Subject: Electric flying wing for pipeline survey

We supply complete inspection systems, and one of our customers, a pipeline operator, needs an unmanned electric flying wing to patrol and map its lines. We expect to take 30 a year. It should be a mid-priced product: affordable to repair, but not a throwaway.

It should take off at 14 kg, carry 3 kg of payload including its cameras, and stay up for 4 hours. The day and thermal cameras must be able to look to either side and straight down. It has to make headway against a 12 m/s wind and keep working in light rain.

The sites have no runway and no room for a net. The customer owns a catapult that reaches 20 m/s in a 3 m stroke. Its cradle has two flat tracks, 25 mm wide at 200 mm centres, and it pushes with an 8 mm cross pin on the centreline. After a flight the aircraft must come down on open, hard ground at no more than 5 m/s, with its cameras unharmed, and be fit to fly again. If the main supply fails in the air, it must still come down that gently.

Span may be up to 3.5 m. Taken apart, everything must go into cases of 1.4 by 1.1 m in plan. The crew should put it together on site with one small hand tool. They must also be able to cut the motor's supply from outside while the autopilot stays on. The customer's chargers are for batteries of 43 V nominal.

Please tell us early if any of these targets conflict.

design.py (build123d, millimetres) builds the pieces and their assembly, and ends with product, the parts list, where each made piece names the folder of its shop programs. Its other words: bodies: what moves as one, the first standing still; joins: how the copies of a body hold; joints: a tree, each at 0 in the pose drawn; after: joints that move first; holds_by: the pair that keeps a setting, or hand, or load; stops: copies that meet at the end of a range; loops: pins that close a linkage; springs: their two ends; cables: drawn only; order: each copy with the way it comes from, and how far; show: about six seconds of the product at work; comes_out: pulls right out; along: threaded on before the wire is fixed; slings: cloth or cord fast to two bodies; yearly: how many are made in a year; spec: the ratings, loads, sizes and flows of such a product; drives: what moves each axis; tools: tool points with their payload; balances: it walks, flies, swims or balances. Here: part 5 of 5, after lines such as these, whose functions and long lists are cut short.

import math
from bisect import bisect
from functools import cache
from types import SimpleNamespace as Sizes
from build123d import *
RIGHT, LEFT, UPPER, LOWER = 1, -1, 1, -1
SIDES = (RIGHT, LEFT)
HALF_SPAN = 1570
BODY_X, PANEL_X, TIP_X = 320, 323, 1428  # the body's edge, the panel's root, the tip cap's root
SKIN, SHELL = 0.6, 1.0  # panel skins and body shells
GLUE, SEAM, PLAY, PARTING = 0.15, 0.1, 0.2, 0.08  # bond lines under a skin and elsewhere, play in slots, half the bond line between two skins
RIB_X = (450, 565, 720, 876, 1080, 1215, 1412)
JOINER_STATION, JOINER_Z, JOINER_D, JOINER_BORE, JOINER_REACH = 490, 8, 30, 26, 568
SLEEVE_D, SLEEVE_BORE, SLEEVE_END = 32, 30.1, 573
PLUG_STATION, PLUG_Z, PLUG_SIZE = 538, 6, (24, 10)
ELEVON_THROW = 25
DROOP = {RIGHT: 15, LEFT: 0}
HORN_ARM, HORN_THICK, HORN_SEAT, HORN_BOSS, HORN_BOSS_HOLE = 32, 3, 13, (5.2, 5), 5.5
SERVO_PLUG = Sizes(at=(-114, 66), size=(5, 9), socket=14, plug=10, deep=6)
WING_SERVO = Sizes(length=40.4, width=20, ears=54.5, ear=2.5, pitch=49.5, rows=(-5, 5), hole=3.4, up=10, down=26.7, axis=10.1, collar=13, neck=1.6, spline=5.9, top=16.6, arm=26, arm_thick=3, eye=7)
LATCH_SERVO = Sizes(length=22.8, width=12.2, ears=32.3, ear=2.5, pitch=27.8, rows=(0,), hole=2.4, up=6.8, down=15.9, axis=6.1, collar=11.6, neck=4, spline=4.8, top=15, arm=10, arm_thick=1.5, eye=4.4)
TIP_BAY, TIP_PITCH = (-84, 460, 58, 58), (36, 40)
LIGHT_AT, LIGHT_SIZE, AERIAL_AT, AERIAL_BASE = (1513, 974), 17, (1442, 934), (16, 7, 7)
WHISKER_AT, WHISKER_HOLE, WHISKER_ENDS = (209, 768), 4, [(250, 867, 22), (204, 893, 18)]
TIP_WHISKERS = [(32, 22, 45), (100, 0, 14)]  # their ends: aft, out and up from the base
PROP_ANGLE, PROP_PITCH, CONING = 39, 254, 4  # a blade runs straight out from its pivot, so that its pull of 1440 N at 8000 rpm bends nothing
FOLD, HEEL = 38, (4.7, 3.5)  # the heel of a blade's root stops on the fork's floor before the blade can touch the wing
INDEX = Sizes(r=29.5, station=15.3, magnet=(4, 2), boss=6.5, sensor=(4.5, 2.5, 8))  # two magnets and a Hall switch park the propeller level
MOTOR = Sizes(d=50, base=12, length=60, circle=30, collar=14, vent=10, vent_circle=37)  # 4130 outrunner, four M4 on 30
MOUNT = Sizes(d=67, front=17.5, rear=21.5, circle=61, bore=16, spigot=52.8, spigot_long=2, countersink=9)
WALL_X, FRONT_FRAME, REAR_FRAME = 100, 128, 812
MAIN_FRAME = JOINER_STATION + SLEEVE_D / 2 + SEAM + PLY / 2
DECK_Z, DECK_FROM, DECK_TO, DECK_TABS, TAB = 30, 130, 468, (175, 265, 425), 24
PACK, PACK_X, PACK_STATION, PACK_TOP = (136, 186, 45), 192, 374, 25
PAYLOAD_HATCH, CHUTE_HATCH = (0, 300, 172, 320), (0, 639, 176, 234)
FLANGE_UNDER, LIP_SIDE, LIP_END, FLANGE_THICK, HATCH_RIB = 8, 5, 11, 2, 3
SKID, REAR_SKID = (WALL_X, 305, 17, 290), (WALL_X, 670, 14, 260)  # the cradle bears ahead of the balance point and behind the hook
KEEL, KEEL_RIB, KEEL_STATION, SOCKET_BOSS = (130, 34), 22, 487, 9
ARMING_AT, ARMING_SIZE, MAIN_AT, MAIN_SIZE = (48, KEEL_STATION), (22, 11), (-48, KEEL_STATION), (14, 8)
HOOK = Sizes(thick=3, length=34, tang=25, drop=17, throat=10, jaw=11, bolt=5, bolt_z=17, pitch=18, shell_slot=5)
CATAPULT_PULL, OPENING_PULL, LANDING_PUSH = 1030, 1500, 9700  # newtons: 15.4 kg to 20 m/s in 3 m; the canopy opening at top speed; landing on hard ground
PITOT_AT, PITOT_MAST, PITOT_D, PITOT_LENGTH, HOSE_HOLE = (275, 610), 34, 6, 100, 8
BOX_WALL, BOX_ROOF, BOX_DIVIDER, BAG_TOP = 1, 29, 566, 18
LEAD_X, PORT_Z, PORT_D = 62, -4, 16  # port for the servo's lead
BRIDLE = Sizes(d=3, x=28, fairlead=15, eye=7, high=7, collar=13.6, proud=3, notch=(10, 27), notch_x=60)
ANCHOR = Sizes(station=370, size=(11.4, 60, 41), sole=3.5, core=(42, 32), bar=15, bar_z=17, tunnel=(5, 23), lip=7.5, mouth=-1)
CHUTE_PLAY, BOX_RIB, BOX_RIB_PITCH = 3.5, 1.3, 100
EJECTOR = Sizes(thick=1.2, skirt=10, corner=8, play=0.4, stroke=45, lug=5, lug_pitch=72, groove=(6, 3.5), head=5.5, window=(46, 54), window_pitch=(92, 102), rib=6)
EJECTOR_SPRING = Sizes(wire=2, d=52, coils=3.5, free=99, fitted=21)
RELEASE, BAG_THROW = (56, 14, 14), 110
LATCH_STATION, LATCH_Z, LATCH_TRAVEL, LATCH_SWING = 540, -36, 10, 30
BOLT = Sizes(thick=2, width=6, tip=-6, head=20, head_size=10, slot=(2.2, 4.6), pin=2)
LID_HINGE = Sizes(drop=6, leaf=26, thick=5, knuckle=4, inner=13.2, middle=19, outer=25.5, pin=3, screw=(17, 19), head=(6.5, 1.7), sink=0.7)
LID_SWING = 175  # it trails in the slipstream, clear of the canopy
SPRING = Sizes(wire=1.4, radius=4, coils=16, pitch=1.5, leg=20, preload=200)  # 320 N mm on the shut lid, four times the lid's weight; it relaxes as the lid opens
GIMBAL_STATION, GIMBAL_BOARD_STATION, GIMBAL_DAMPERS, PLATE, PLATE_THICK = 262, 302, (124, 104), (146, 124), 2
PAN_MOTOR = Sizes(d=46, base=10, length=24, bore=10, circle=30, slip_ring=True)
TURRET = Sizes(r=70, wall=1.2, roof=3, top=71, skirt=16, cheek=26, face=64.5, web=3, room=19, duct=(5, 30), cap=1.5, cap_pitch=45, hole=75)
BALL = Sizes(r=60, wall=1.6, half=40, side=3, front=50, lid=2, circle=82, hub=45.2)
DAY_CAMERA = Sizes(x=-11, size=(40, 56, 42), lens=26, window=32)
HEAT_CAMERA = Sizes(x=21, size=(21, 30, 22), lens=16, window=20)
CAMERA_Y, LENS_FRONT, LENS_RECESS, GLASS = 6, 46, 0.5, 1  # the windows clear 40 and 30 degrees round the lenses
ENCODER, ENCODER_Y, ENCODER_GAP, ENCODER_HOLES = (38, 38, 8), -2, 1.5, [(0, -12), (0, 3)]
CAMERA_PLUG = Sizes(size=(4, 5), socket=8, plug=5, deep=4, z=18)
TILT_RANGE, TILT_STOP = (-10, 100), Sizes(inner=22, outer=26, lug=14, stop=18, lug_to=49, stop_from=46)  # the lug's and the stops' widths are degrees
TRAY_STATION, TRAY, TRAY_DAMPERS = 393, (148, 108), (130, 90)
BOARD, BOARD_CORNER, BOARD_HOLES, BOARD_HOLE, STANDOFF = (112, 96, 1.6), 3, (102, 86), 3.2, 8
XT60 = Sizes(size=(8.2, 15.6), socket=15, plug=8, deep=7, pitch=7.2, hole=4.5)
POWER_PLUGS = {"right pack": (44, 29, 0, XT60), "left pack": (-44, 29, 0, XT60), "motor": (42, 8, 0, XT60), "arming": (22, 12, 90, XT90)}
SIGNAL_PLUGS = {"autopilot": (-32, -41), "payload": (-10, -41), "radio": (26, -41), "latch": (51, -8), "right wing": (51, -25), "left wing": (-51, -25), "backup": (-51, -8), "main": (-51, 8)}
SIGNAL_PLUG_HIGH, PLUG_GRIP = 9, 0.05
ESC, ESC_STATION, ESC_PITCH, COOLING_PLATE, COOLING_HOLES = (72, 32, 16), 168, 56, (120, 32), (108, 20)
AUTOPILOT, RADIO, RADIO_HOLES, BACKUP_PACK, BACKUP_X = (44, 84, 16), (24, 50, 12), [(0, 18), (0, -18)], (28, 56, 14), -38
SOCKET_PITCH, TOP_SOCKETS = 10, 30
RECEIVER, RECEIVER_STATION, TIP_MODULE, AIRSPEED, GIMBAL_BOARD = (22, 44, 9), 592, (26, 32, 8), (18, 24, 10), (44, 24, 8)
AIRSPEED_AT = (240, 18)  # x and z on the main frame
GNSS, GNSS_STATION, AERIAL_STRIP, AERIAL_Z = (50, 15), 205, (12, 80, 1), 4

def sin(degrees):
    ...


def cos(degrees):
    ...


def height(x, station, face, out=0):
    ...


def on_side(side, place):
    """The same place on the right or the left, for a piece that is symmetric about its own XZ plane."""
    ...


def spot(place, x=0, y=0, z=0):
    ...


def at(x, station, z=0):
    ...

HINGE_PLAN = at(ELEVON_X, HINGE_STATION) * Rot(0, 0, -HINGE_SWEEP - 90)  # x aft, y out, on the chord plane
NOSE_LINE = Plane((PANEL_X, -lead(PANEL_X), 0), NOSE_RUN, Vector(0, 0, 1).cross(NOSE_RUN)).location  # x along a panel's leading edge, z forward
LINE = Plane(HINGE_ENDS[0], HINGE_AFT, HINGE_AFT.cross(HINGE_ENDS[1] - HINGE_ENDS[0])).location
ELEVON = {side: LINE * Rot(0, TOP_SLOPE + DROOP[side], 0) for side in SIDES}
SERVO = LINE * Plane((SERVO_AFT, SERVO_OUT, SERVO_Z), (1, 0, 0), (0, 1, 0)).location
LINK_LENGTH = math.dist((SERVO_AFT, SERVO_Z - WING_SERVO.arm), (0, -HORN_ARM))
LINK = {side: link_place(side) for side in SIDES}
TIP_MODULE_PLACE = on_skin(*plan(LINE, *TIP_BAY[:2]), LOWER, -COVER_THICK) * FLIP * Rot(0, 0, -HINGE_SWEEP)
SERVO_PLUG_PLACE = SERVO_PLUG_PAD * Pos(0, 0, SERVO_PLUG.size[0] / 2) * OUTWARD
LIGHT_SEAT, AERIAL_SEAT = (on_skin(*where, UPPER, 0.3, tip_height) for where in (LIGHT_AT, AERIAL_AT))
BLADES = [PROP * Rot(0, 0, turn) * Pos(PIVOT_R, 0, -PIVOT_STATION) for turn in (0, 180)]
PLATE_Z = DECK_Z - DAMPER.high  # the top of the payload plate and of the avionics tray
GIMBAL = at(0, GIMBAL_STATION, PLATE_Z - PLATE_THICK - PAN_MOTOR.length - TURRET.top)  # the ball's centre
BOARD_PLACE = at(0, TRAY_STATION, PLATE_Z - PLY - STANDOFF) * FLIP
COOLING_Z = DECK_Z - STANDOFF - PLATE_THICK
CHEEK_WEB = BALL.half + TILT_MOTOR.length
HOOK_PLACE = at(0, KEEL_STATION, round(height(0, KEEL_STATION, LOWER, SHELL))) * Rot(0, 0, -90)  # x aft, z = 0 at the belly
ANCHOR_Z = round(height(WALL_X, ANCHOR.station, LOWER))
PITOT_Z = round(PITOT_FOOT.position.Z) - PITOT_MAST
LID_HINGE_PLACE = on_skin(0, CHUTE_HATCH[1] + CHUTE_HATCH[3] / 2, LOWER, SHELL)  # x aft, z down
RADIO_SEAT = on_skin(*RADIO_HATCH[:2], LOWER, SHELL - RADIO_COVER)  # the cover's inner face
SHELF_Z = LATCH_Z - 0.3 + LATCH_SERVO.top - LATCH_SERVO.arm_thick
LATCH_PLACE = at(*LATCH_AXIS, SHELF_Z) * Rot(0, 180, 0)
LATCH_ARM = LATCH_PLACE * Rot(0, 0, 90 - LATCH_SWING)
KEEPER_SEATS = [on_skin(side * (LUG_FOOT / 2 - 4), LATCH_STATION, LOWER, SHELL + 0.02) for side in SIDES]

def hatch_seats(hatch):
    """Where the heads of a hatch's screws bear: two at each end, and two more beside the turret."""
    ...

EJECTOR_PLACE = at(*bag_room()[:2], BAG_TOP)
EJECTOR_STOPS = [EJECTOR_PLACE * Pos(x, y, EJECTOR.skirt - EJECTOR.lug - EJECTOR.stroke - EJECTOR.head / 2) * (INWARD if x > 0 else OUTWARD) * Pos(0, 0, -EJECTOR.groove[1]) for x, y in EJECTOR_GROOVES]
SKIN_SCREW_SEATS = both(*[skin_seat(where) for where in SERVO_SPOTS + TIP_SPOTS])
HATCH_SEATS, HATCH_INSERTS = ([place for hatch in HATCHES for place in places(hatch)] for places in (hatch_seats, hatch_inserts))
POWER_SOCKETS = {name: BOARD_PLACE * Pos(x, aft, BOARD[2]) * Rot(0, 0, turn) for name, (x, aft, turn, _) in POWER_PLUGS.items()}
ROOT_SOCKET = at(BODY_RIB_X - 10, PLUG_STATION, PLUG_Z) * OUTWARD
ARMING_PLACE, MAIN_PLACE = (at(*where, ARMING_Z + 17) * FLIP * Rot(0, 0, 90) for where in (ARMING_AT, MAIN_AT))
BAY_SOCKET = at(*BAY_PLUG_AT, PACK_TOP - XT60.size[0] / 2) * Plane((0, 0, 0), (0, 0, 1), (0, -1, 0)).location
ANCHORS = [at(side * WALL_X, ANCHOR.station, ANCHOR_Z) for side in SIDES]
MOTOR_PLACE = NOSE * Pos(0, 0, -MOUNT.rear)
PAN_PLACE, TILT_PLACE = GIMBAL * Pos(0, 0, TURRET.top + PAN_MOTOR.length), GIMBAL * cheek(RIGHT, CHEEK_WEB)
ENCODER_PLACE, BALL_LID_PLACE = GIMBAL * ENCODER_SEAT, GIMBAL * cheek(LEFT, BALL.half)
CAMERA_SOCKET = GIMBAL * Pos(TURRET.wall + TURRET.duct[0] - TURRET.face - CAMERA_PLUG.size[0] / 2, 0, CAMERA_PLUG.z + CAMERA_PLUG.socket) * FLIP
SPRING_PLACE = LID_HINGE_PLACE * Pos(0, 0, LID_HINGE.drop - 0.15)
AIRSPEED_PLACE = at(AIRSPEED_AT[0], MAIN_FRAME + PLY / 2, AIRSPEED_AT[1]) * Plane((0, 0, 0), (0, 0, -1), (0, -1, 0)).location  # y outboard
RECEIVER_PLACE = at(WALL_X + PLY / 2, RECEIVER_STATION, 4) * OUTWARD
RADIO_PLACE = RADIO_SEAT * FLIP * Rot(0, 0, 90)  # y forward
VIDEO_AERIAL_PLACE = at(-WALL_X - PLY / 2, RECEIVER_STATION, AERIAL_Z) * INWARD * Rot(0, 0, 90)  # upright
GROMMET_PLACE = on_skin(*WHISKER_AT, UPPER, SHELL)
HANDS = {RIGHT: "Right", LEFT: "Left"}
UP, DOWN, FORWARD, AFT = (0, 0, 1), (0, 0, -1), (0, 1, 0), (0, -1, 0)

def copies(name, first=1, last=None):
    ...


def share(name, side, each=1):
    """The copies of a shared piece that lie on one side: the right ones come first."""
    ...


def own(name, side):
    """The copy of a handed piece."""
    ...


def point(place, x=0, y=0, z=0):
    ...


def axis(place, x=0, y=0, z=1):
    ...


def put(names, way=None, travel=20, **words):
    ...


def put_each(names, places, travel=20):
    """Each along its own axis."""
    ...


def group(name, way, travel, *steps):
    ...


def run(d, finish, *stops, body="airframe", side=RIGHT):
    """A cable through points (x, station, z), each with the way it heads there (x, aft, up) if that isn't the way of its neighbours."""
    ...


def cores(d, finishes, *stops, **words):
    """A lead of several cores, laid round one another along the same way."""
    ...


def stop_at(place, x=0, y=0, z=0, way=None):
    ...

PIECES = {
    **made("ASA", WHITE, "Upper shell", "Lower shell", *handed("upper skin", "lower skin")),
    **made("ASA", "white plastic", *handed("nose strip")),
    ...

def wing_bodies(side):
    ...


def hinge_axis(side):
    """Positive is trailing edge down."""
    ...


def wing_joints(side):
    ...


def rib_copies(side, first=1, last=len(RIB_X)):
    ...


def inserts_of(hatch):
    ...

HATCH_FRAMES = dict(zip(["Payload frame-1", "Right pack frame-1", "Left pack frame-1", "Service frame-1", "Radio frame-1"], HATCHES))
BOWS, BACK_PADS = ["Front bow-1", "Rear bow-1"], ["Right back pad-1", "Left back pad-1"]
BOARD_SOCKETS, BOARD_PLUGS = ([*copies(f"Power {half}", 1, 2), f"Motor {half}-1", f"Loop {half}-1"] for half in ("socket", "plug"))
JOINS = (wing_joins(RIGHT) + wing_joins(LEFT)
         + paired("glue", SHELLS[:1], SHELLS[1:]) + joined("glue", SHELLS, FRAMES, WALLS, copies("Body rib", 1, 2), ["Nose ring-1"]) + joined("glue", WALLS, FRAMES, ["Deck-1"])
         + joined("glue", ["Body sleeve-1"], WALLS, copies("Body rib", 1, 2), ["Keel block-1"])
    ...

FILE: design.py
def panel_steps(side):
    """A panel is built and fitted out aside, then slid onto the joiner with its fin."""
    hand, line, elevon, link = HANDS[side].lower(), on_side(side, LINE), on_side(side, ELEVON[side]), on_side(side, LINK[side])
    out, inboard, along = (side, 0, 0), (-side, 0, 0), axis(line, 0, side, 0)
    seats, inserts, screws = SKIN_SCREW_SEATS[8 * (side == LEFT):], share("Bay insert", side, 8), share("Bay screw", side, 8)
    ends, balls, nuts = (share(name, side, 2) for name in ("Rod end", "Rod end ball", "Jam nut"))
    return group(
        f"{hand} panel", out, 260,
        put(own("lower skin", side)), put(own("lower core", side), UP),
        *group(f"{hand} skeleton", UP, 70,
               put(share("Spar web", side)), put(rib_copies(side, 1, 6), UP, 60), put(share("Upper spar cap", side), UP), put(share("Lower spar cap", side), DOWN),
               put(share("Root rib", side), inboard), put(rib_copies(side, 7), out), put(own("servo frame", side), axis(line, 1, 0, 0), 200), put(share("Rear spar", side), AFT),
               put(own("nose strip", side), axis(on_side(side, NOSE_LINE)), 30),
               put(share("Panel sleeve", side), inboard, 260), put(share("Sleeve plug", side), out, 8), put(share("Root pin", side, 2), inboard, 160),
               put(share("Pin nose", side, 2), inboard), put(share("Lock nut", side), out, 10), put(share("Root plug", side), inboard)),
        put(own("tip", side), UP, 30), *group(f"{hand} upper skin", UP, 60, put(own("upper skin", side)), put(own("upper core", side), DOWN)),
        put(share("Position light", side) + share("Aerial base", side) + share("Breather", side, 3), UP),
        *[put([fixed, moving], axis(line, 1, 0, 0), 18) for fixed, moving in zip(share("Fixed leaf", side, 2), share("Moving leaf", side, 2))],
        *group(f"{hand} elevon", axis(line, 0, 0, -1), 25,
               put(own("elevon", side)), put(own("horn", side), axis(elevon, 0, 0, -1)), put(share("Horn plate", side), axis(elevon)), put(share("Horn screw", side, 2), axis(elevon, 0, 0, -1), 25)),
        put(own("hinge tape", side), UP),
        *group(f"{hand} servo", DOWN, 45,
               put(own("servo cover", side)), *put_each(inserts[:4], seats), put(share("Servo case", side) + share("Servo output", side), UP, 45), put(share("Servo screw", side, 4), along, 12),
               put(share("Servo socket", side), UP, 30), put(share("Servo plug", side), axis(on_side(side, SERVO_PLUG_PLACE)), 10)),
        *group(f"{hand} tip tray", DOWN, 35, put(own("tip tray", side)), *put_each(inserts[4:], seats[4:]), put(["Telemetry radio-1" if side == RIGHT else "Compass-1"], UP, 30)),
        *put_each(screws, seats),
        *group(f"{hand} pushrod", DOWN, 25,
               put(share("Pushrod", side)), put(nuts[:1], axis(link, 0, 0, -1), 15), put(nuts[1:], axis(link), 15), put([ends[0], balls[0]], axis(link, 0, 0, -1), 12), put([ends[1], balls[1]], axis(link), 12)),
        put(share("Arm bolt", side) + share("Horn bolt", side), along, 16), put(share("Horn nut", side), axis(line, 0, -side, 0), 8),
        put(share("Fin", side), inboard, 30))


TO_RIGHT, TO_LEFT = (1, 0, 0), (-1, 0, 0)
# Screws that pass through or bear on plastic have a dry nylon patch, as liquid threadlocker cracks ASA; that is kept for the motor's screws and the pushrods.
# The hinge tape is laid with the elevon fully down, and the cables before the upper skins go on. The straps hang open in their slots before the packs go in.
# The cameras' cable is plugged into the encoder before the ball is shut, and parked in the lid's hub; it is drawn out through the bearing and the axle before that is screwed in.
ORDER = [
    put(["Lower shell-1"]),
    *[step for frame, hatch in HATCH_FRAMES.items() for step in group(frame.removesuffix("-1").lower(), UP, 70, put([frame]), *put_each(inserts_of(hatch), hatch_seats(hatch)))],
    put(["Keel block-1"], UP, 70),
    put(["Launch hook-1"], DOWN, 40), put(copies("Hook screw", 1, 2), TO_RIGHT, 32), put(copies("Hook nut", 1, 2), TO_LEFT, 10), put(["Arming socket-1", "Main socket-1"], DOWN),
    *group("chute box", UP, 90, put(["Chute box-1"]), put(copies("Bracket insert", 1, 2), axis(LID_HINGE_PLACE)), *put_each(copies("Ejector insert", 1, 4), EJECTOR_STOPS)),
    *group("nose ring", UP, 50, put(["Nose ring-1"]), put(copies("Nose insert", 1, 4) + ["Index sensor-1"], FORWARD)),
    *group("body frame", UP, 140,
           put(["Deck-1"]), put(copies("Damper", 1, 4) + copies("Tray damper", 1, 4), DOWN), put(copies("Damper nut", 1, 8), UP), put(copies("Standoff", 1, 4), DOWN), put(copies("Upper standoff screw", 1, 4), UP),
           put(["Satellite receiver-1"], UP), put(["Bay wall-1"], TO_RIGHT), put(["Front frame-1", "Rear frame-1"], TO_LEFT), put(["Bay wall-2"], TO_LEFT), put(["Main frame-1"], UP, 130),
           put(["Pack tray-1"], TO_RIGHT), put(["Pack tray-2"], TO_LEFT), put(["Body rib-1"], TO_RIGHT), put(["Body rib-2"], TO_LEFT),
           put(copies("Pack stop", 1, 4) + copies("Bay socket", 1, 2), DOWN), put(["Body sleeve-1"], TO_RIGHT, 660),
           put(BOWS, UP, 80), put(["Right body strip-1", "Left body strip-1"], FORWARD), put(copies("Bridle anchor", 1, 2), DOWN, 50), put(BACK_PADS, UP, 40),
           put(["Root socket-1"], TO_RIGHT, 25), put(["Root socket-2", "Video aerial-1"], TO_LEFT, 25),
           put(["Lock spacer-1"], TO_RIGHT), put(["Lock spacer-2"], TO_LEFT), put(["Root pad-1"], TO_RIGHT), put(["Root pad-2"], TO_LEFT)),
    put(["Upper shell-1"], UP, 100), put(["Grommet-1"], axis(GROMMET_PLACE)),
    put(["Right skid-1", "Left skid-1", "Right rear skid-1", "Left rear skid-1"], DOWN),
    put(["Pitot mast-1"], DOWN), put(["Pitot tube-1"], FORWARD),
    put(["Airspeed sensor-1"], path=[[-50, -50, -10], [0, 0, -70]]), put(["Control receiver-1"], path=[[60, 0, 0], [0, 0, -70]]),
    *group("motor", FORWARD, 70, put(["Motor mount-1"]), put(["Motor stator-1", "Motor rotor-1"], AFT, 50), put(copies("Motor screw", 1, 4), FORWARD)),
    put(copies("Mount screw", 1, 4), FORWARD),
    *group("motor controller", DOWN, 100, put(["Motor controller-1"]), put(["Cooling plate-1"], UP), put(copies("Controller screw", 1, 2), UP)),
    put(copies("Lower standoff screw", 1, 4), DOWN),
    *group("avionics", DOWN, 110,
           put(["Avionics tray-1"]), put(copies("Standoff", 5, 8), DOWN), put(copies("Upper standoff screw", 5, 8), UP), put(["Autopilot-1", "Backup battery-1"], UP),
           *group("power board", DOWN, 20, put(["Power board-1"]), put(BOARD_SOCKETS, DOWN)), put(copies("Lower standoff screw", 5, 8), DOWN)),
    put(copies("Damper screw", 5, 8), DOWN), put(BOARD_PLUGS, DOWN),
    put(["Latch servo case-1", "Latch servo output-1"], DOWN, 50), put(copies("Latch screw", 1, 2), DOWN, 30), put(["Latch keeper-1"], DOWN), put(["Latch bolt-1"], path=[[28, 0, 0], [0, 0, -30]]),
    put(["Latch crank-1", "Latch screw-3"], DOWN), put(["Crank screw-1"], DOWN),
    put(["Ejector spring-1"], DOWN, 90), put(["Ejector plate-1"], DOWN, 80), *put_each(copies("Ejector screw", 1, 4), EJECTOR_STOPS), put(["Parachute-1", "Canopy release-1"], DOWN, 90),
    {"group": "lid", "steps": [put(["Chute lid-1"]), put(["Lid spring-1"], axis(LID_HINGE_PLACE, 1, 0, 0), 25), put(["Lid bracket-1"], axis(LID_HINGE_PLACE, 1, 0, 0), 25), put(["Lid pin-1"], TO_RIGHT, 50)]},
    put(["@lid"], DOWN, 40), put(["Lid bumper-1", *copies("Bracket screw", 1, 2)], axis(LID_HINGE_PLACE)), *put_each(copies("Keeper screw", 1, 2), KEEPER_SEATS),
    put(copies("Strap", 1, 4), in_place="threaded"), put(copies("Battery pack", 1, 2), DOWN, 90), put(copies("Pack plug", 1, 2), path=[[0, -12, 0], [0, 0, -70]]),
    put(["Joiner-1"], TO_RIGHT, 900), *panel_steps(RIGHT), *panel_steps(LEFT), *[put(share("Lock screw", side), path=[[-side * 34, 0, 0], [0, 0, -80]]) for side in SIDES],
    *group("camera turret", DOWN, 110,
           put(["Turret-1"]), put(["Pan stator-1", "Pan rotor-1"], UP), put(copies("Turret screw", 1, 4), DOWN), put(["Payload plate-1"], UP), put(copies("Pan screw", 1, 4) + ["Gimbal controller-1"], UP),
           put(["Bearing seat-1"], TO_LEFT), put(["Bearing outer ring-1", "Bearing inner ring-1"], TO_LEFT), put(["Camera socket-1"], path=[[0, 0, -20], [-20, 0, 0]]),
           *group("camera ball", DOWN, 90,
                  put(["Camera ball-1"]), put(["Day window-1", "Thermal window-1"], FORWARD), put(["Tilt stator-1", "Tilt rotor-1"], TO_RIGHT), put(copies("Ball screw", 1, 4), TO_LEFT),
                  {"group": "cameras", "steps": [put(["Ball lid-1"]), put(["Camera cradle-1"], TO_RIGHT), put(copies("Cradle screw", 1, 3), TO_LEFT), put(copies("Cradle nut", 1, 3), TO_RIGHT, 8),
                                                 put(["Video encoder-1"], TO_RIGHT, 60), put(copies("Encoder screw", 1, 2), UP), put(["Day camera-1"], FORWARD, 60), put(copies("Camera spacer", 1, 2), UP),
                                                 put(["Thermal camera-1"], UP), put(copies("Day camera screw", 1, 2) + copies("Thermal camera screw", 1, 2), DOWN)]},
                  put(["@cameras"], path=[[0, -8, 0], [-80, 0, 0]]), put(copies("Ball lid screw", 1, 3), TO_LEFT)),
           put(copies("Tilt screw", 1, 4), TO_RIGHT), put(["Tilt axle-1"], TO_LEFT, 30), put(["Axle bush-1"], TO_LEFT, 30), put(["Camera plug-1"], path=[[0, 0, -5], [-20, 0, 0]]),
           put(["Cheek cap-1"], TO_RIGHT), put(copies("Cap screw", 1, 2), TO_RIGHT), put(["Cheek cap-2"], TO_LEFT), put(copies("Cap screw", 3, 4), TO_LEFT)),
    put(copies("Damper screw", 1, 4), DOWN),
    *group("radio", DOWN, 40, put(["Radio cover-1"]), put(["Video radio-1"], axis(RADIO_PLACE)), put(copies("Radio screw", 1, 2), axis(RADIO_SEAT))),

    put(["Payload hatch-1", "Right pack hatch-1", "Left pack hatch-1", "Service hatch-1"], DOWN, 100), *put_each(copies("Hatch screw", 1, len(HATCH_SEATS)), HATCH_SEATS),
    put(["Yoke-1"], FORWARD, 45), *group("spinner", FORWARD, 40, put(["Spinner-1"]), put(copies("Index magnet", 1, 2), AFT)), put(["Propeller nut-1"], FORWARD, 32), put(copies("Blade", 1, 2), FORWARD),
    *[step for k, blade in enumerate(BLADES, 1) for step in (put(copies("Blade bolt", k), axis(blade, 0, 1, 0), 25), *[put(copies(name, k), axis(blade, 0, -1, 0), 8) for name in ("Blade washer", "Blade nut")])],
    put(["Main plug-1", "Arming plug-1"], DOWN),
]

RED_WIRE, BLACK_WIRE, GREY_LEAD, ETHERNET, WHISKER = "red rubber", "black rubber", "grey plastic", "blue plastic", "white plastic"
POWER_LEAD, SERVO_LEAD, PHASES = (RED_WIRE, BLACK_WIRE), (RED_WIRE, BLACK_WIRE, "orange plastic"), (RED_WIRE, BLACK_WIRE, "yellow plastic")
GOING_UP, GOING_DOWN, GOING_AFT, GOING_FORWARD, GOING_OUT, GOING_IN = (0, 0, 1), (0, 0, -1), (0, 1, 0), (0, -1, 0), (1, 0, 0), (-1, 0, 0)
POLES = ((1, RED_WIRE), (-1, BLACK_WIRE))
AUTOPILOT_FRONT, AUTOPILOT_Z = TRAY_STATION - AUTOPILOT[1] / 2, PLATE_Z + AUTOPILOT[2] / 2
ESC_FRONT, ESC_REAR, ESC_Z = ESC_STATION - ESC[1] / 2, ESC_STATION + ESC[1] / 2, COOLING_Z - 8
CONTROLLER_FRONT, CONTROLLER_REAR, CONTROLLER_Z = GIMBAL_BOARD_STATION - GIMBAL_BOARD[1] / 2, GIMBAL_BOARD_STATION + GIMBAL_BOARD[1] / 2, PLATE_Z + GIMBAL_BOARD[2] / 2


def power_pin(name, pole, way=GOING_DOWN):
    kind = POWER_PLUGS[name][3]
    return (*stop_at(POWER_SOCKETS[name], 0, pole * kind.pitch / 2, kind.socket + kind.plug), way)


def signal_plug(name, way=GOING_DOWN):
    return (*stop_at(BOARD_PLACE, *SIGNAL_PLUGS[name], BOARD[2] + SIGNAL_PLUG_HIGH), way)


def round_the_tray(name):
    """From a plug in the board's front row, round and up past the tray's edge."""
    x, station, z, way = signal_plug(name)
    return (x, station, z, way), (x, station - 9, z - 9, GOING_FORWARD), (x, station - 18, z, GOING_UP)


def autopilot_socket(number):
    return (number - 2.5) * SOCKET_PITCH, AUTOPILOT_FRONT, AUTOPILOT_Z, GOING_AFT


def top_socket(number):
    return (number - 2) * SOCKET_PITCH, TRAY_STATION + TOP_SOCKETS, PLATE_Z + AUTOPILOT[2], GOING_DOWN


def service_loop(number, side, z):
    """From over the sleeve to a top socket, with 100 to spare, so that the tray can be lowered out of the bay."""
    x, station, _, _ = socket = top_socket(number)
    ahead, behind = (side, 0, 0), (-side, 0, 0)
    return ((side * 44, 480, z - 2, (-side, -1, 0.2)), (side * 20, 470, z, behind), (side * 10, 460, z, GOING_FORWARD), (side * 20, 450, z, ahead), (side * 44, 448, z, ahead),
            (side * 55, 436, z, GOING_FORWARD), (side * 44, station + 1, z, behind), (x + side * (z - socket[2]), station, z, behind), socket)


def to_the_radio(socket, z):
    """Under the power board, past the keel and through the left bay wall, with a loop to lower the cover by."""
    return ((-19, 445, z, GOING_AFT), (-19, MAIN_FRAME - 2, z, GOING_AFT), (-34, 520, z, GOING_IN), (-84, 524, z, (-1, 0.3, 0)), (-WALL_X - 6, 536, z, (-1, 1, 0)), (-124, 590, z + 12, GOING_AFT),
            (-138, 604, z + 14, GOING_IN), (-152, 590, z + 12, GOING_FORWARD), (-152, 546, z + 2, GOING_FORWARD), stop_at(RADIO_PLACE, socket * SOCKET_PITCH / 2 + 11, RADIO[1] / 2 + 12, RADIO[2] / 2 + z + 24, (-1, 0, 0)),
            stop_at(RADIO_PLACE, socket * SOCKET_PITCH / 2, RADIO[1] / 2, RADIO[2] / 2, (0, -1, 0)))


def supply_cables():
    cables = []
    for pole, colour in POLES:
        x, station, z, _ = power_pin("right pack", pole)
        (bay_x, bay_front, bay_z), level = stop_at(BAY_SOCKET, 0, pole * XT60.pitch / 2), 2.5 * pole - 4
        for side in SIDES:  # from the pack to its plug, and from the bay's socket round the pack's front to the board
            cables += [run(4, colour, (PACK_X + PACK[0] / 2, PACK_STATION + 3 * pole, level, GOING_OUT), (bay_x, PACK_STATION - 26, 12 + level, (0, -1, 0.6)),
                           (bay_x, bay_front + XT60.socket + XT60.plug, bay_z, GOING_FORWARD), side=side),
                       run(4, colour, (bay_x, bay_front, bay_z, GOING_FORWARD), (bay_x - 2, 281, 14 + level), (250, 265, level, GOING_IN), (135, 265, level, GOING_IN), (114, 286, level, GOING_AFT),
                           (114, station - 20, level - 3, GOING_AFT), (95, station, level - 10, (-1, 0, -0.5)), (x + 16, station, z - 15, GOING_IN), (x, station, z, GOING_UP), side=side)]
        x, station, z, way = power_pin("arming", pole)
        socket_x, socket_station, socket_z = stop_at(ARMING_PLACE, 0, pole * ARMING_SIZE[0] / 4)
        cables.append(run(4, RED_WIRE, (x, station, z, way), (x + 2, station + 16, z - 15, GOING_AFT), (socket_x - 4, socket_station - 17, socket_z + 15, (0.4, 1, 0)), (socket_x, socket_station, socket_z, GOING_DOWN)))
        x, station, z, way = power_pin("motor", pole)
        lane = x - 2.5 * pole
        cables.append(run(4, colour, (x, station, z, way), (lane, station - 18, z - 17 - 2 * pole, GOING_FORWARD), (lane + 4, 338, -9), (lane + 4, 300, 0, GOING_FORWARD), (lane + 4, 245, 0, GOING_FORWARD),
                          (20 - 5 * pole, ESC_REAR, ESC_Z, GOING_FORWARD)))
    for angle in (-14, 0, 14):
        lead_out = MOTOR.d / 2 + 8
        cables.append(run(3.5, BLACK_WIRE, (angle / 2, ESC_FRONT, ESC_Z, GOING_FORWARD), (16 + angle / 4, FRONT_FRAME, 8 + angle / 4), (lead_out * cos(angle), 80, lead_out * sin(angle), GOING_FORWARD),
                          (lead_out * cos(angle), 52, lead_out * sin(angle), GOING_FORWARD), (MOTOR.d / 2 * cos(angle), MOUNT.rear + MOTOR.base - 1, MOTOR.d / 2 * sin(angle), (-cos(angle), -1, -sin(angle)))))
    x, station, z, way = signal_plug("main")
    cables.append(run(3, GREY_LEAD, (x, station, z, way), (x - 7, station + 10, z - 11), (x - 9, 445, -17, GOING_AFT), (x, KEEL_STATION - 16, -17), (*stop_at(MAIN_PLACE), GOING_DOWN)))
    x, station, z, way = signal_plug("backup")
    slot = -TRAY_DAMPERS[0] / 2
    return cables + cores(1.2, POWER_LEAD, (x, station, z, way), ((x + slot) / 2, station + 2, z - 7), (slot, station + 5, z, GOING_UP), (slot, station + 8, PLATE_Z - 2, GOING_UP),
                          (BACKUP_X - BACKUP_PACK[0] / 2, station + 8, PLATE_Z + BACKUP_PACK[2] / 2, GOING_OUT))


def avionics_cables():
    x, station, z, way = signal_plug("latch")
    receiver, airspeed = stop_at(RECEIVER_PLACE, 0, RECEIVER[1] / 2, RECEIVER[2] / 2), stop_at(AIRSPEED_PLACE, 0, -AIRSPEED[1] / 2, AIRSPEED[2] / 2)
    pitot_x, pitot_station = PITOT_AT
    return [
        run(3, GREY_LEAD, *round_the_tray("autopilot"), (-25, 329, 12), autopilot_socket(1)),
        run(2, GREY_LEAD, (-5, GNSS_STATION + GNSS[0] / 2 - 0.5, DECK_Z + 7, GOING_AFT), (-5, 270, 34), (-5, 312, 26.5), autopilot_socket(2)),
        run(2, GREY_LEAD, (-5, ESC_REAR, ESC_Z, GOING_AFT), (8, 205, 19), (28, 240, 21, GOING_AFT), (28, 310, 21, GOING_AFT), (12, 329, 23), autopilot_socket(3)),
        run(2, GREY_LEAD, stop_at(RADIO_PLACE, SOCKET_PITCH / 2, -RADIO[1] / 2, RADIO[2] / 2, (0, -1, 0)), (-168, 612, -12, (0.3, 0, 1)), (-156, 596, 14, GOING_FORWARD), (-WALL_X, 538, 30),
            (-62, MAIN_FRAME, 31), *service_loop(1, LEFT, 40)),
        run(1.5, GREY_LEAD, (0, MOUNT.rear + INDEX.sensor[2] + PLAY, INDEX.r, GOING_AFT), (0, 80, INDEX.r, GOING_AFT), (-16, FRONT_FRAME, 14), (-22, ESC_FRONT, ESC_Z, GOING_AFT)),
        *cores(1.2, POWER_LEAD, signal_plug("radio"), (14, 358, -16, (-1, 0.6, -0.2)), (-12, 392, -18), *to_the_radio(1, -18)),
        run(1.8, BLACK_WIRE, stop_at(RADIO_PLACE, -RADIO[0] / 2, -10, RADIO[2] / 2, (-1, 0, 0)), (-202, 584, -10, GOING_UP), (-180, 578, 8, GOING_OUT), (-130, 576, 10, GOING_OUT),
            stop_at(VIDEO_AERIAL_PLACE, 0, 0, AERIAL_STRIP[2], (0, 0, -1))),
        *cores(1, SERVO_LEAD, (x, station, z, way), (x + 8, station + 8, z - 9), (LEAD_X + 4, 440, -16, GOING_AFT), (LEAD_X + 2, MAIN_FRAME, -15), (LEAD_X, 535, PORT_Z, GOING_AFT),
            (*stop_at(LATCH_PLACE, LATCH_SERVO.axis - LATCH_SERVO.length, 0, 3 - LATCH_SERVO.down), GOING_IN)),
        run(2, GREY_LEAD, (*receiver, GOING_FORWARD), (107, 552, 12), (WALL_X, 538, 28), (66, MAIN_FRAME, 34), *service_loop(2, RIGHT, 44)),
        run(2, GREY_LEAD, (*airspeed, GOING_IN), (170, 520, 22), (WALL_X, 529, 22), (72, 520, 27), (58, MAIN_FRAME, 29), *service_loop(3, RIGHT, 39)),
        *[run(3, "clear", (pitot_x + way * 1.6, pitot_station - 9, PITOT_Z, GOING_AFT), (pitot_x + way * 1.6, pitot_station + 1, PITOT_Z + 10, GOING_UP), (pitot_x + way * 1.6, pitot_station, -18, GOING_UP),
              (pitot_x + way * 2, pitot_station - 24, 12, (0, -1, 0.3)), (pitot_x + way * 2, 534, AIRSPEED_AT[1], GOING_FORWARD), (*stop_at(AIRSPEED_PLACE, -way * 2, AIRSPEED[1] / 2, AIRSPEED[2] / 2), GOING_IN)) for way in SIDES],
        *[run(1, WHISKER, stop_at(RECEIVER_PLACE, way * 2, -RECEIVER[1] / 2, RECEIVER[2] / 2, (0, -1, 0)), (140, 700, 2), stop_at(GROMMET_PLACE, -1, way * 0.55 - 7, -9, (0.2, 1, 0)),
              stop_at(GROMMET_PLACE, 0, way * 0.55, -3, (0, 0, 1)), stop_at(GROMMET_PLACE, 0, way * 0.55, 2, (0, 0, 1)), stop_at(GROMMET_PLACE, 8, way * 0.55 + spread_out, 8, (1, spread_out / 8, 0.1)), end)
          for way, spread_out, end in zip(SIDES, (3, -1), WHISKER_ENDS)],
    ]


def bridle():
    """Aramid cord. The legs lie taped in the skids' grooves and along the belly, and enter the bay through the lid's notches; the canopy rips them free."""
    def on_belly(x, station, *way, off=0):
        return x, station, height(x, station, LOWER, SHELL + BRIDLE.d / 2 + 0.7 + off), *way

    def out_through(x, station):
        return x, station, height(x, station, LOWER, SHELL) + 4, GOING_DOWN

    def round_the_sleeve(side):
        x, reach = side * BRIDLE.x, (SLEEVE_D + BRIDLE.d) / 2 + 2 * PLAY
        return [(x + side * (450 - angle) / 80, JOINER_STATION - reach * sin(angle), JOINER_Z - reach * cos(angle), (0, -cos(angle), sin(angle))) for angle in range(-90, 271, 90)] + [out_through(x, JOINER_STATION)]

    def into_the_bay(side, lane):
        x, edge = side * (BRIDLE.notch_x + lane * (BRIDLE.d / 2 + PLAY)), CHUTE_HATCH[1] - CHUTE_HATCH[3] / 2
        return on_belly(x, edge, GOING_AFT), on_belly(x, edge + LIP_END + 2, off=-1.2), on_belly(x, edge + 28, off=-8), on_belly(x, BOX_DIVIDER + BOX_WALL + CHUTE_PLAY, GOING_AFT, off=-10)

    def round_the_bar(side):
        x, reach = side * WALL_X, (ANCHOR.bar + BRIDLE.d) / 2 + 2 * PLAY
        lip_station, lip_z = ANCHOR.station + ANCHOR.tunnel[1] / 2 + ANCHOR.lip, ANCHOR_Z + ANCHOR.mouth + ANCHOR.lip
        return [*[(x, ANCHOR.station - reach * cos(angle), ANCHOR_Z + ANCHOR.bar_z + reach * sin(angle), (0, sin(angle), cos(angle))) for angle in (0, 90, 180)],
                (x, ANCHOR.station + reach, lip_z, GOING_DOWN), (x, lip_station, lip_z - (lip_station - ANCHOR.station - reach), GOING_AFT)]
    legs = [*[[*round_the_bar(side), on_belly(side * WALL_X, 415, off=0.5), on_belly(side * WALL_X, SKID[1] + SKID[3] / 2, GOING_AFT, off=0.5), on_belly(side * 94, 474), on_belly(side * 76, 497), *into_the_bay(side, 1)] for side in SIDES],
            *[[*round_the_sleeve(side), on_belly(side * (BRIDLE.x + 7), JOINER_STATION + 11, (side * 0.7, 1, 0), off=6), on_belly(side * 48, 509, (side, 0.45, 0.2), off=2), *into_the_bay(side, -1)]
              for side in SIDES]]
    return [run(BRIDLE.d, "white fabric", *leg) for leg in legs]


def turret_cables():
    top, ball_z = spot(PAN_PLACE).Z, spot(GIMBAL).Z
    under_roof, duct = top - PAN_MOTOR.length - TURRET.roof - 3.5, TURRET.face - TURRET.wall - TURRET.duct[0] / 2
    camera_lead, encoder_in = (*POWER_LEAD, ETHERNET), stop_at(ENCODER_PLACE, -SOCKET_PITCH / 2, -ENCODER[1] / 2, ENCODER[2] / 2)

    def down_the_cheek(side, finishes, *ends):
        return cores(0.9, finishes, (1.2, GIMBAL_STATION, top - PAN_MOTOR.length, GOING_DOWN), (7.7, GIMBAL_STATION, under_roof, GOING_OUT), (duct - 9, GIMBAL_STATION, under_roof, GOING_OUT),
                     (duct, GIMBAL_STATION, under_roof - 9, GOING_DOWN), *ends, body="turret", side=side)

    def to_camera(socket, camera, *stops):
        return run(1.5, GREY_LEAD, stop_at(ENCODER_PLACE, socket * SOCKET_PITCH / 2, ENCODER[1] / 2, ENCODER[2] / 2, (0, 1, 0)), *[stop_at(GIMBAL, *stop) for stop in stops],
                   stop_at(GIMBAL, camera.x, CAMERA_Y - camera.size[1] / 2, 0, (0, 1, 0)), body="camera ball")
    return [
        *cores(1.2, (*POWER_LEAD, GREY_LEAD), *round_the_tray("payload"), (-SOCKET_PITCH, 334, 10, GOING_UP), (-SOCKET_PITCH, 324, CONTROLLER_Z, GOING_FORWARD), (-SOCKET_PITCH, CONTROLLER_REAR, CONTROLLER_Z, GOING_FORWARD)),
        run(2, GREY_LEAD, (0, CONTROLLER_FRONT, CONTROLLER_Z, GOING_FORWARD), (0, GIMBAL_STATION + 7, top + 7.5, GOING_FORWARD), (0, GIMBAL_STATION, top - 1, GOING_DOWN)),
        run(2, GREY_LEAD, (SOCKET_PITCH, CONTROLLER_FRONT, CONTROLLER_Z, GOING_FORWARD), (6.5, GIMBAL_STATION + 8, top + 7.5), (5.5, GIMBAL_STATION, top, GOING_DOWN)),
        run(2, ETHERNET, (-SOCKET_PITCH, CONTROLLER_FRONT, CONTROLLER_Z, GOING_FORWARD), (-6.5, GIMBAL_STATION + 8, top + 7.5), (-3, GIMBAL_STATION, top - 1, GOING_DOWN)),
        run(2, ETHERNET, (SOCKET_PITCH, CONTROLLER_REAR, CONTROLLER_Z, GOING_AFT), (SOCKET_PITCH + 1, 323, CONTROLLER_Z - 1, (0.1, 1, -0.3)), (SOCKET_PITCH + 2, 332, 5, GOING_DOWN), (6, 350, -20, (-0.3, 1, -0.2)),
            (-12, 392, -22), *to_the_radio(-1, -22)),
        *down_the_cheek(RIGHT, (*PHASES, GREY_LEAD), (duct + 1.5, GIMBAL_STATION, ball_z + 4, GOING_DOWN), (CHEEK_WEB, GIMBAL_STATION, ball_z - 3, GOING_IN)),
        *down_the_cheek(LEFT, camera_lead, (-stop_at(CAMERA_SOCKET)[0], *stop_at(CAMERA_SOCKET)[1:], GOING_DOWN)),
        *cores(0.9, camera_lead, stop_at(CAMERA_SOCKET, z=CAMERA_PLUG.socket + CAMERA_PLUG.plug, way=(0, 0, 1)), stop_at(CAMERA_SOCKET, z=CAMERA_PLUG.z + 4, way=(0, 0, 1)),
               stop_at(GIMBAL, -CHEEK_WEB, 0, 0, (1, 0, 0)), stop_at(GIMBAL, -BALL.hub, 0, 0, (1, 0, 0)), body="turret"),
        *cores(0.9, camera_lead, stop_at(GIMBAL, -BALL.hub, 0, 0, (1, 0, 0)), stop_at(GIMBAL, -37, 0, 0, (1, 0, 0)), stop_at(GIMBAL, -33, 0, 4.5, (0, 0, 1)), stop_at(GIMBAL, -34.5, 3, 20, (0, 0, 1)),
               (*encoder_in, GOING_OUT), body="camera ball"),
        to_camera(1, DAY_CAMERA, (15, -14, 22), (10, -28, 14), (-4, -33, 4)),
        to_camera(-1, HEAT_CAMERA, (21, -6, 22), (HEAT_CAMERA.x, -19, 9, (0, 0, -1))),
    ]


def wing_cables(side):
    x, station, z, way = signal_plug("right wing")
    plug, module_z = PANEL_X + 12, TIP_MODULE[2] / 2

    def along_the_ribs(aft):
        return (plug, PLUG_STATION + aft / 2, PLUG_Z, GOING_OUT), (RIB_X[0], 545 + aft, 6), (RIB_X[1], 572 + aft, 6), (RIB_X[2], 625 + 3 * aft, 3), (RIB_X[3], 700 + 6 * aft, 1)
    return [
        run(4, GREY_LEAD, (x, station, z, way), (x + 13, station + 7, z - 14), (WALL_X, 411, 5), (112, 432, 8), (113, 462, -4), (123, JOINER_STATION, -14), (137, MAIN_FRAME, -14), (185, 534, -2),
            stop_at(ROOT_SOCKET, way=(0, 0, 1)), side=side),
        *cores(1.2, SERVO_LEAD, *along_the_ribs(-5), (905, 705, 2), stop_at(HINGE_PLAN, -76, 30, -1), stop_at(HINGE_PLAN, -68, 56, -2, (0, 1, 0)),  # with a loop to lower the cover by
               stop_at(HINGE_PLAN, -80, SERVO_PLUG.at[1], -3.5, (-1, 0, -0.2)), stop_at(SERVO_PLUG_PLACE, z=SERVO_PLUG.plug, way=(0, 0, -1)), side=side),
        *cores(1.2, SERVO_LEAD, stop_at(SERVO_PLUG_PLACE, z=-SERVO_PLUG.socket, way=(0, 0, -1)), stop_at(SERVO, -WING_SERVO.length / 2, 0, -WING_SERVO.down, (0, 0, 1)), side=side),
        run(2.5, GREY_LEAD, *along_the_ribs(5), stop_at(HINGE_PLAN, -58, 56, -1.5, (0, 1, 0)), stop_at(HINGE_PLAN, -58, 136, -1.5, (0, 1, 0)), (RIB_X[4], 808, 0), (RIB_X[5], 843, 2),
            stop_at(HINGE_PLAN, TIP_BAY[0], TIP_BAY[1] - 42, 0.5), stop_at(TIP_MODULE_PLACE, 0, -TIP_MODULE[1] / 2, module_z, (0, 1, 0)), side=side),
        *cores(1, POWER_LEAD, stop_at(TIP_MODULE_PLACE, 2, TIP_MODULE[1] / 2, module_z, (0, 1, 0)), stop_at(HINGE_PLAN, TIP_BAY[0] + 3, TIP_BAY[1] + 36, 0.5), (RIB_X[6], 925, 2), (1470, 960, 2), stop_at(LIGHT_SEAT, -1, -8, -9.5, (0.2, 1, 0)), stop_at(LIGHT_SEAT, way=(0, 0, 1)), side=side),
        *[run(1, GREY_LEAD, stop_at(TIP_MODULE_PLACE, way - 2, TIP_MODULE[1] / 2, module_z, (0, 1, 0)), stop_at(HINGE_PLAN, TIP_BAY[0] - 2 + way, TIP_BAY[1] + 36, 0.5), (RIB_X[6], 917 + way, 2), stop_at(AERIAL_SEAT, 0, way * 0.6, -4, (0, 0, 1)),
              stop_at(AERIAL_SEAT, 0, way * 0.6, AERIAL_BASE[2], (0, 0, 1)), stop_at(AERIAL_SEAT, end[0] / 12 + 1, way * 0.6 + end[1] / 8, AERIAL_BASE[2] + 7, end), stop_at(AERIAL_SEAT, *end), side=side) for way, end in zip(SIDES, TIP_WHISKERS)],
    ]


# Rails, all from the power board:
#   43 V motor, 36 A peak: two 12S packs in parallel, each plugged in its own bay, on 12 AWG leads, an XT60 and a 40 A fuse in a holder; then the shunt and the arming loop,
#     and 12 AWG to the 80 A speed controller, whose three 14 AWG phases drive and brake the sensorless motor. Its limit is set to 36 A, which gives about 45 N at rest.
#     It parks the propeller level by the index sensor before the parachute opens. Pulling the arming plug cuts the drive and leaves the avionics on.
#     The packs' inputs are XT60 male, the motor's output is XT60 female and the arming loop is an XT90, so that no swap of leads can bypass the loop.
#     The three converters share a 5 A fuse; pulling the main plug switches them off, and parts the backup battery from the board.
#   7.2 V servos, 5 A converter: each elevon servo (2 A peak) on a 2.5 A fuse of its own, through the wing harness, the root plug and a plug in its bay, with its pulse
#     from the autopilot.
#   Reserve, through diodes from the servo rail or, only when that fails, from the 6.6 V backup battery (4 A fuse), which the rail keeps charged through a resistor:
#     the latch servo (0.8 A, from 4.8 V) and a low-dropout 5 V regulator for the autopilot's second input (0.8 A, from 5.3 V), each on a 1.5 A fuse of its own.
#   5 V avionics, 2 A converter: autopilot (by the board's lead, with the current and voltage signals), and from it the satellite receiver, control receiver,
#     airspeed sensor and the speed controller's signal; on each wing harness, behind a 1 A fuse and with the CAN bus, the tip module and its position light.
#   12 V payload, 2 A converter: video radio (1 A fuse), and the gimbal controller (2 A fuse), which drives the pan motor and reads its encoder and, through the slip ring,
#     drives the tilt motor, reads its encoder and feeds the video encoder in the ball. That gives 12 V to the day camera and 5 V to the thermal camera.
# Video: both cameras are plugged into the video encoder, which records them and sends them by Ethernet (blue), through the tilt axle, the slip ring and the gimbal controller, to the video radio.
# A grey or blue lead is a screened cable whose cores, the return among them, are drawn as one
CABLES = supply_cables() + avionics_cables() + bridle() + turret_cables() + wing_cables(RIGHT) + wing_cables(LEFT)

LID_AXIS = point(LID_HINGE_PLACE, z=LID_HINGE.drop)
LID_OPEN = {"latch": LATCH_TRAVEL, "chute lid": LID_SWING}
ELEVON_GAIN = HORN_ARM / WING_SERVO.arm  # servo turns to one of the elevon

product = {
    "name": "Flying-wing survey UAV, 3.14 m",
    "yearly": 30,
    "balances": True,
    "pieces": PIECES,
    "bodies": {
        "airframe": [],
        "propeller": ["Motor rotor-1", "Yoke-1", "Spinner-1", "Propeller nut-1", *copies("Blade bolt", 1, 2), *copies("Blade washer", 1, 2), *copies("Blade nut", 1, 2),
                      *copies("Index magnet", 1, 2)],
        "right blade": ["Blade-1"], "left blade": ["Blade-2"],
        **wing_bodies(RIGHT), **wing_bodies(LEFT),
        "chute lid": ["Chute lid-1", "Latch keeper-1", *copies("Keeper screw", 1, 2)], "latch bolt": ["Latch bolt-1"], "latch crank": ["Latch servo output-1", "Latch crank-1", "Crank screw-1"],
        "ejector": ["Ejector plate-1"], "parachute": ["Parachute-1", "Canopy release-1"],
        "turret": ["Turret-1", "Pan rotor-1", "Tilt stator-1", "Bearing seat-1", "Bearing outer ring-1", "Camera socket-1", "Camera plug-1",
                   *copies("Turret screw", 1, 4), *copies("Tilt screw", 1, 4), *copies("Cheek cap", 1, 2), *copies("Cap screw", 1, 4)],
        "camera ball": ["Camera ball-1", "Ball lid-1", "Tilt rotor-1", "Tilt axle-1", "Camera cradle-1", "Axle bush-1", "Bearing inner ring-1", "Day camera-1", "Thermal camera-1", "Day window-1", "Thermal window-1",
                        "Video encoder-1", *copies("Ball screw", 1, 4), *copies("Ball lid screw", 1, 3), *copies("Day camera screw", 1, 2), *copies("Thermal camera screw", 1, 2),
                        *copies("Cradle screw", 1, 3), *copies("Cradle nut", 1, 3), *copies("Encoder screw", 1, 2), *copies("Camera spacer", 1, 2)],
    },
    "joins": JOINS,

    "joints": [
        {"name": "propeller", "type": "hinge", "on": "airframe", "moves": "propeller", "at": point(MOTOR_PLACE), "axis": FORWARD},
        *[{"name": f"{hand} blade fold", "type": "hinge", "on": "propeller", "moves": f"{hand} blade", "at": point(blade), "axis": axis(blade, 0, 1, 0), "range": [0, FOLD], "holds_by": "load"}
          for hand, blade in zip(("right", "left"), BLADES)],
        *wing_joints(RIGHT), *wing_joints(LEFT),
        {"name": "latch", "type": "slide", "on": "airframe", "moves": "latch bolt", "at": point(at(BOLT.head / 2, LATCH_STATION, LATCH_Z + BOLT.thick / 2)), "axis": TO_RIGHT, "range": [0, LATCH_TRAVEL]},
        {"name": "latch servo", "type": "hinge", "on": "airframe", "moves": "latch crank", "at": point(LATCH_PLACE, z=LATCH_SERVO.top), "axis": DOWN, "range": [0, 2 * LATCH_SWING]},
        {"name": "chute lid", "type": "hinge", "on": "airframe", "moves": "chute lid", "at": LID_AXIS, "axis": TO_LEFT, "range": [0, LID_SWING], "after": {"latch": LATCH_TRAVEL}},
        {"name": "ejector", "type": "slide", "on": "airframe", "moves": "ejector", "at": point(EJECTOR_PLACE), "axis": DOWN, "range": [0, EJECTOR.stroke], "after": LID_OPEN},
        {"name": "parachute", "type": "slide", "on": "ejector", "moves": "parachute", "at": point(EJECTOR_PLACE), "axis": DOWN, "range": [0, BAG_THROW], "after": LID_OPEN, "comes_out": True,
         "holds_by": ["Parachute-1", "Chute lid-1"]},
        {"name": "camera pan", "type": "hinge", "on": "airframe", "moves": "turret", "at": point(PAN_PLACE), "axis": UP},
        {"name": "camera tilt", "type": "hinge", "on": "turret", "moves": "camera ball", "at": point(GIMBAL), "axis": TO_LEFT, "range": list(TILT_RANGE)},
    ],
    "loops": [
        *[{"between": [f"{hand.lower()} pushrod", f"{hand.lower()} elevon"], "at": point(on_side(side, LINK[side]), z=LINK_LENGTH), "axis": hinge_axis(side)} for side, hand in HANDS.items()],
        {"type": "slot", "between": ["latch bolt", "latch crank"], "at": point(LATCH_ARM, LATCH_SERVO.arm, 0, SHELF_Z - LATCH_Z - BOLT.thick / 2), "axis": UP, "along": FORWARD},
    ],
    "stops": [
        *[{"joint": f"{hand} blade fold", "at": end, "between": [f"Blade-{k}", "Yoke-1"]} for k, hand in enumerate(("right", "left"), 1) for end in (0, FOLD)],
        *[{"joint": "camera tilt", "at": end, "between": ["Ball lid-1", "Turret-1"]} for end in TILT_RANGE],
        {"joint": "ejector", "at": 0, "between": ["Ejector plate-1", "Chute box-1"]}, {"joint": "ejector", "at": EJECTOR.stroke, "between": ["Ejector plate-1", "Ejector screw-1"]},
        {"joint": "latch", "at": 0, "between": ["Latch bolt-1", "Chute box-1"]}, {"joint": "latch", "at": LATCH_TRAVEL, "between": ["Latch bolt-1", "Latch screw-3"]},
        {"joint": "chute lid", "at": 0, "between": ["Chute lid-1", "Chute box-1"]}, {"joint": "chute lid", "at": LID_SWING, "between": ["Chute lid-1", "Lid bumper-1"]},
    ],
    "springs": [{"copy": "Lid spring-1", **{end: [body, point(SPRING_PLACE, way * SPRING.leg, way * SPRING.coils * SPRING.pitch / 2, -SPRING.radius)] for end, body, way in (("from", "airframe", 1), ("to", "chute lid", -1))}},
                {"copy": "Ejector spring-1", "from": ["airframe", point(EJECTOR_PLACE, z=EJECTOR.thick + EJECTOR_SPRING.fitted)], "to": ["ejector", point(EJECTOR_PLACE, z=EJECTOR.thick)]}],
    "slings": [[own("hinge tape", side)[0], "airframe", f"{hand.lower()} elevon"] for side, hand in HANDS.items()],
    "drives": [
        {"joint": "propeller", "by": ["Motor stator-1", "Motor rotor-1"], "rated": 1, "peak": 1.5, "speed": 8000 * 6},
        # A servo turns its elevon through arm, pushrod and horn; the gain is taken at neutral
        *[{"joint": f"{hand.lower()} elevon", "by": share("Servo case", side) + share("Servo output", side), "rated": 0.7 * ELEVON_GAIN, "peak": 2 * ELEVON_GAIN, "speed": 375 / ELEVON_GAIN}
          for side, hand in HANDS.items()],
        {"joint": "latch servo", "by": ["Latch servo case-1", "Latch servo output-1"], "rated": 0.13, "peak": 0.4, "speed": 450},
        {"joint": "camera pan", "by": ["Pan stator-1", "Pan rotor-1"], "rated": 0.1, "peak": 0.2, "speed": 60},
        {"joint": "camera tilt", "by": ["Tilt stator-1", "Tilt rotor-1"], "rated": 0.06, "peak": 0.12, "speed": 60},
    ],
    "tools": [{"on": "Payload plate-1", "at": point(GIMBAL), "payload_kg": 3}],
    "cables": CABLES,
    "order": ORDER,
    "show": [
        {"move": {"propeller": 720, "right elevon": -ELEVON_THROW - DROOP[RIGHT], "left elevon": -ELEVON_THROW}, "seconds": 1.2},
        {"move": {"propeller": 1800, "right elevon": ELEVON_THROW - DROOP[RIGHT], "camera tilt": 60, "camera pan": -90}, "seconds": 1.3},
        {"move": {"propeller": 2880, "right elevon": -ELEVON_THROW - DROOP[RIGHT], "left elevon": ELEVON_THROW, "camera tilt": 90, "camera pan": 120}, "seconds": 1.3},
        {"move": {"propeller": 3240 + PROP_ANGLE, "right elevon": -DROOP[RIGHT], "left elevon": 0, "camera tilt": 0, "camera pan": 0}, "seconds": 1},
        {"move": {"right blade fold": FOLD, "left blade fold": FOLD, "latch": LATCH_TRAVEL}, "seconds": 0.6},
        {"move": {"chute lid": LID_SWING}, "seconds": 0.6},
        {"move": {"ejector": EJECTOR.stroke, "parachute": BAG_THROW}, "seconds": 0.5},
    ],
    # It balances at station 467 with the turret and at 437 with the full payload, 10 and 16 % of the mean chord ahead of the neutral point.
    # The elevons' load is twice the air's hinge moment at full throw and top speed.
    "spec": {"size": [2 * HALF_SPAN, None, None], "grams": 14000, "volts": 43, "run_hours": 4,
             "loads": [{"on": "Launch hook-1", "newtons": CATAPULT_PULL, "way": FORWARD, "at": point(HOOK_PLACE, HOOK.length / 2, 0, -HOOK.throat / 2)},
                       *[{"on": name, "newtons": OPENING_PULL / 2, "way": DOWN, "at": point(anchor, z=ANCHOR.bar_z + ANCHOR.bar / 2)} for name, anchor in zip(copies("Bridle anchor", 1, 2), ANCHORS)],
                       *[{"on": name, "newtons": LANDING_PUSH / 2, "way": DOWN} for name in BACK_PADS],
                       *[{"joint": f"{hand.lower()} elevon", "newton_metres": 0.6} for hand in HANDS.values()]]},
}
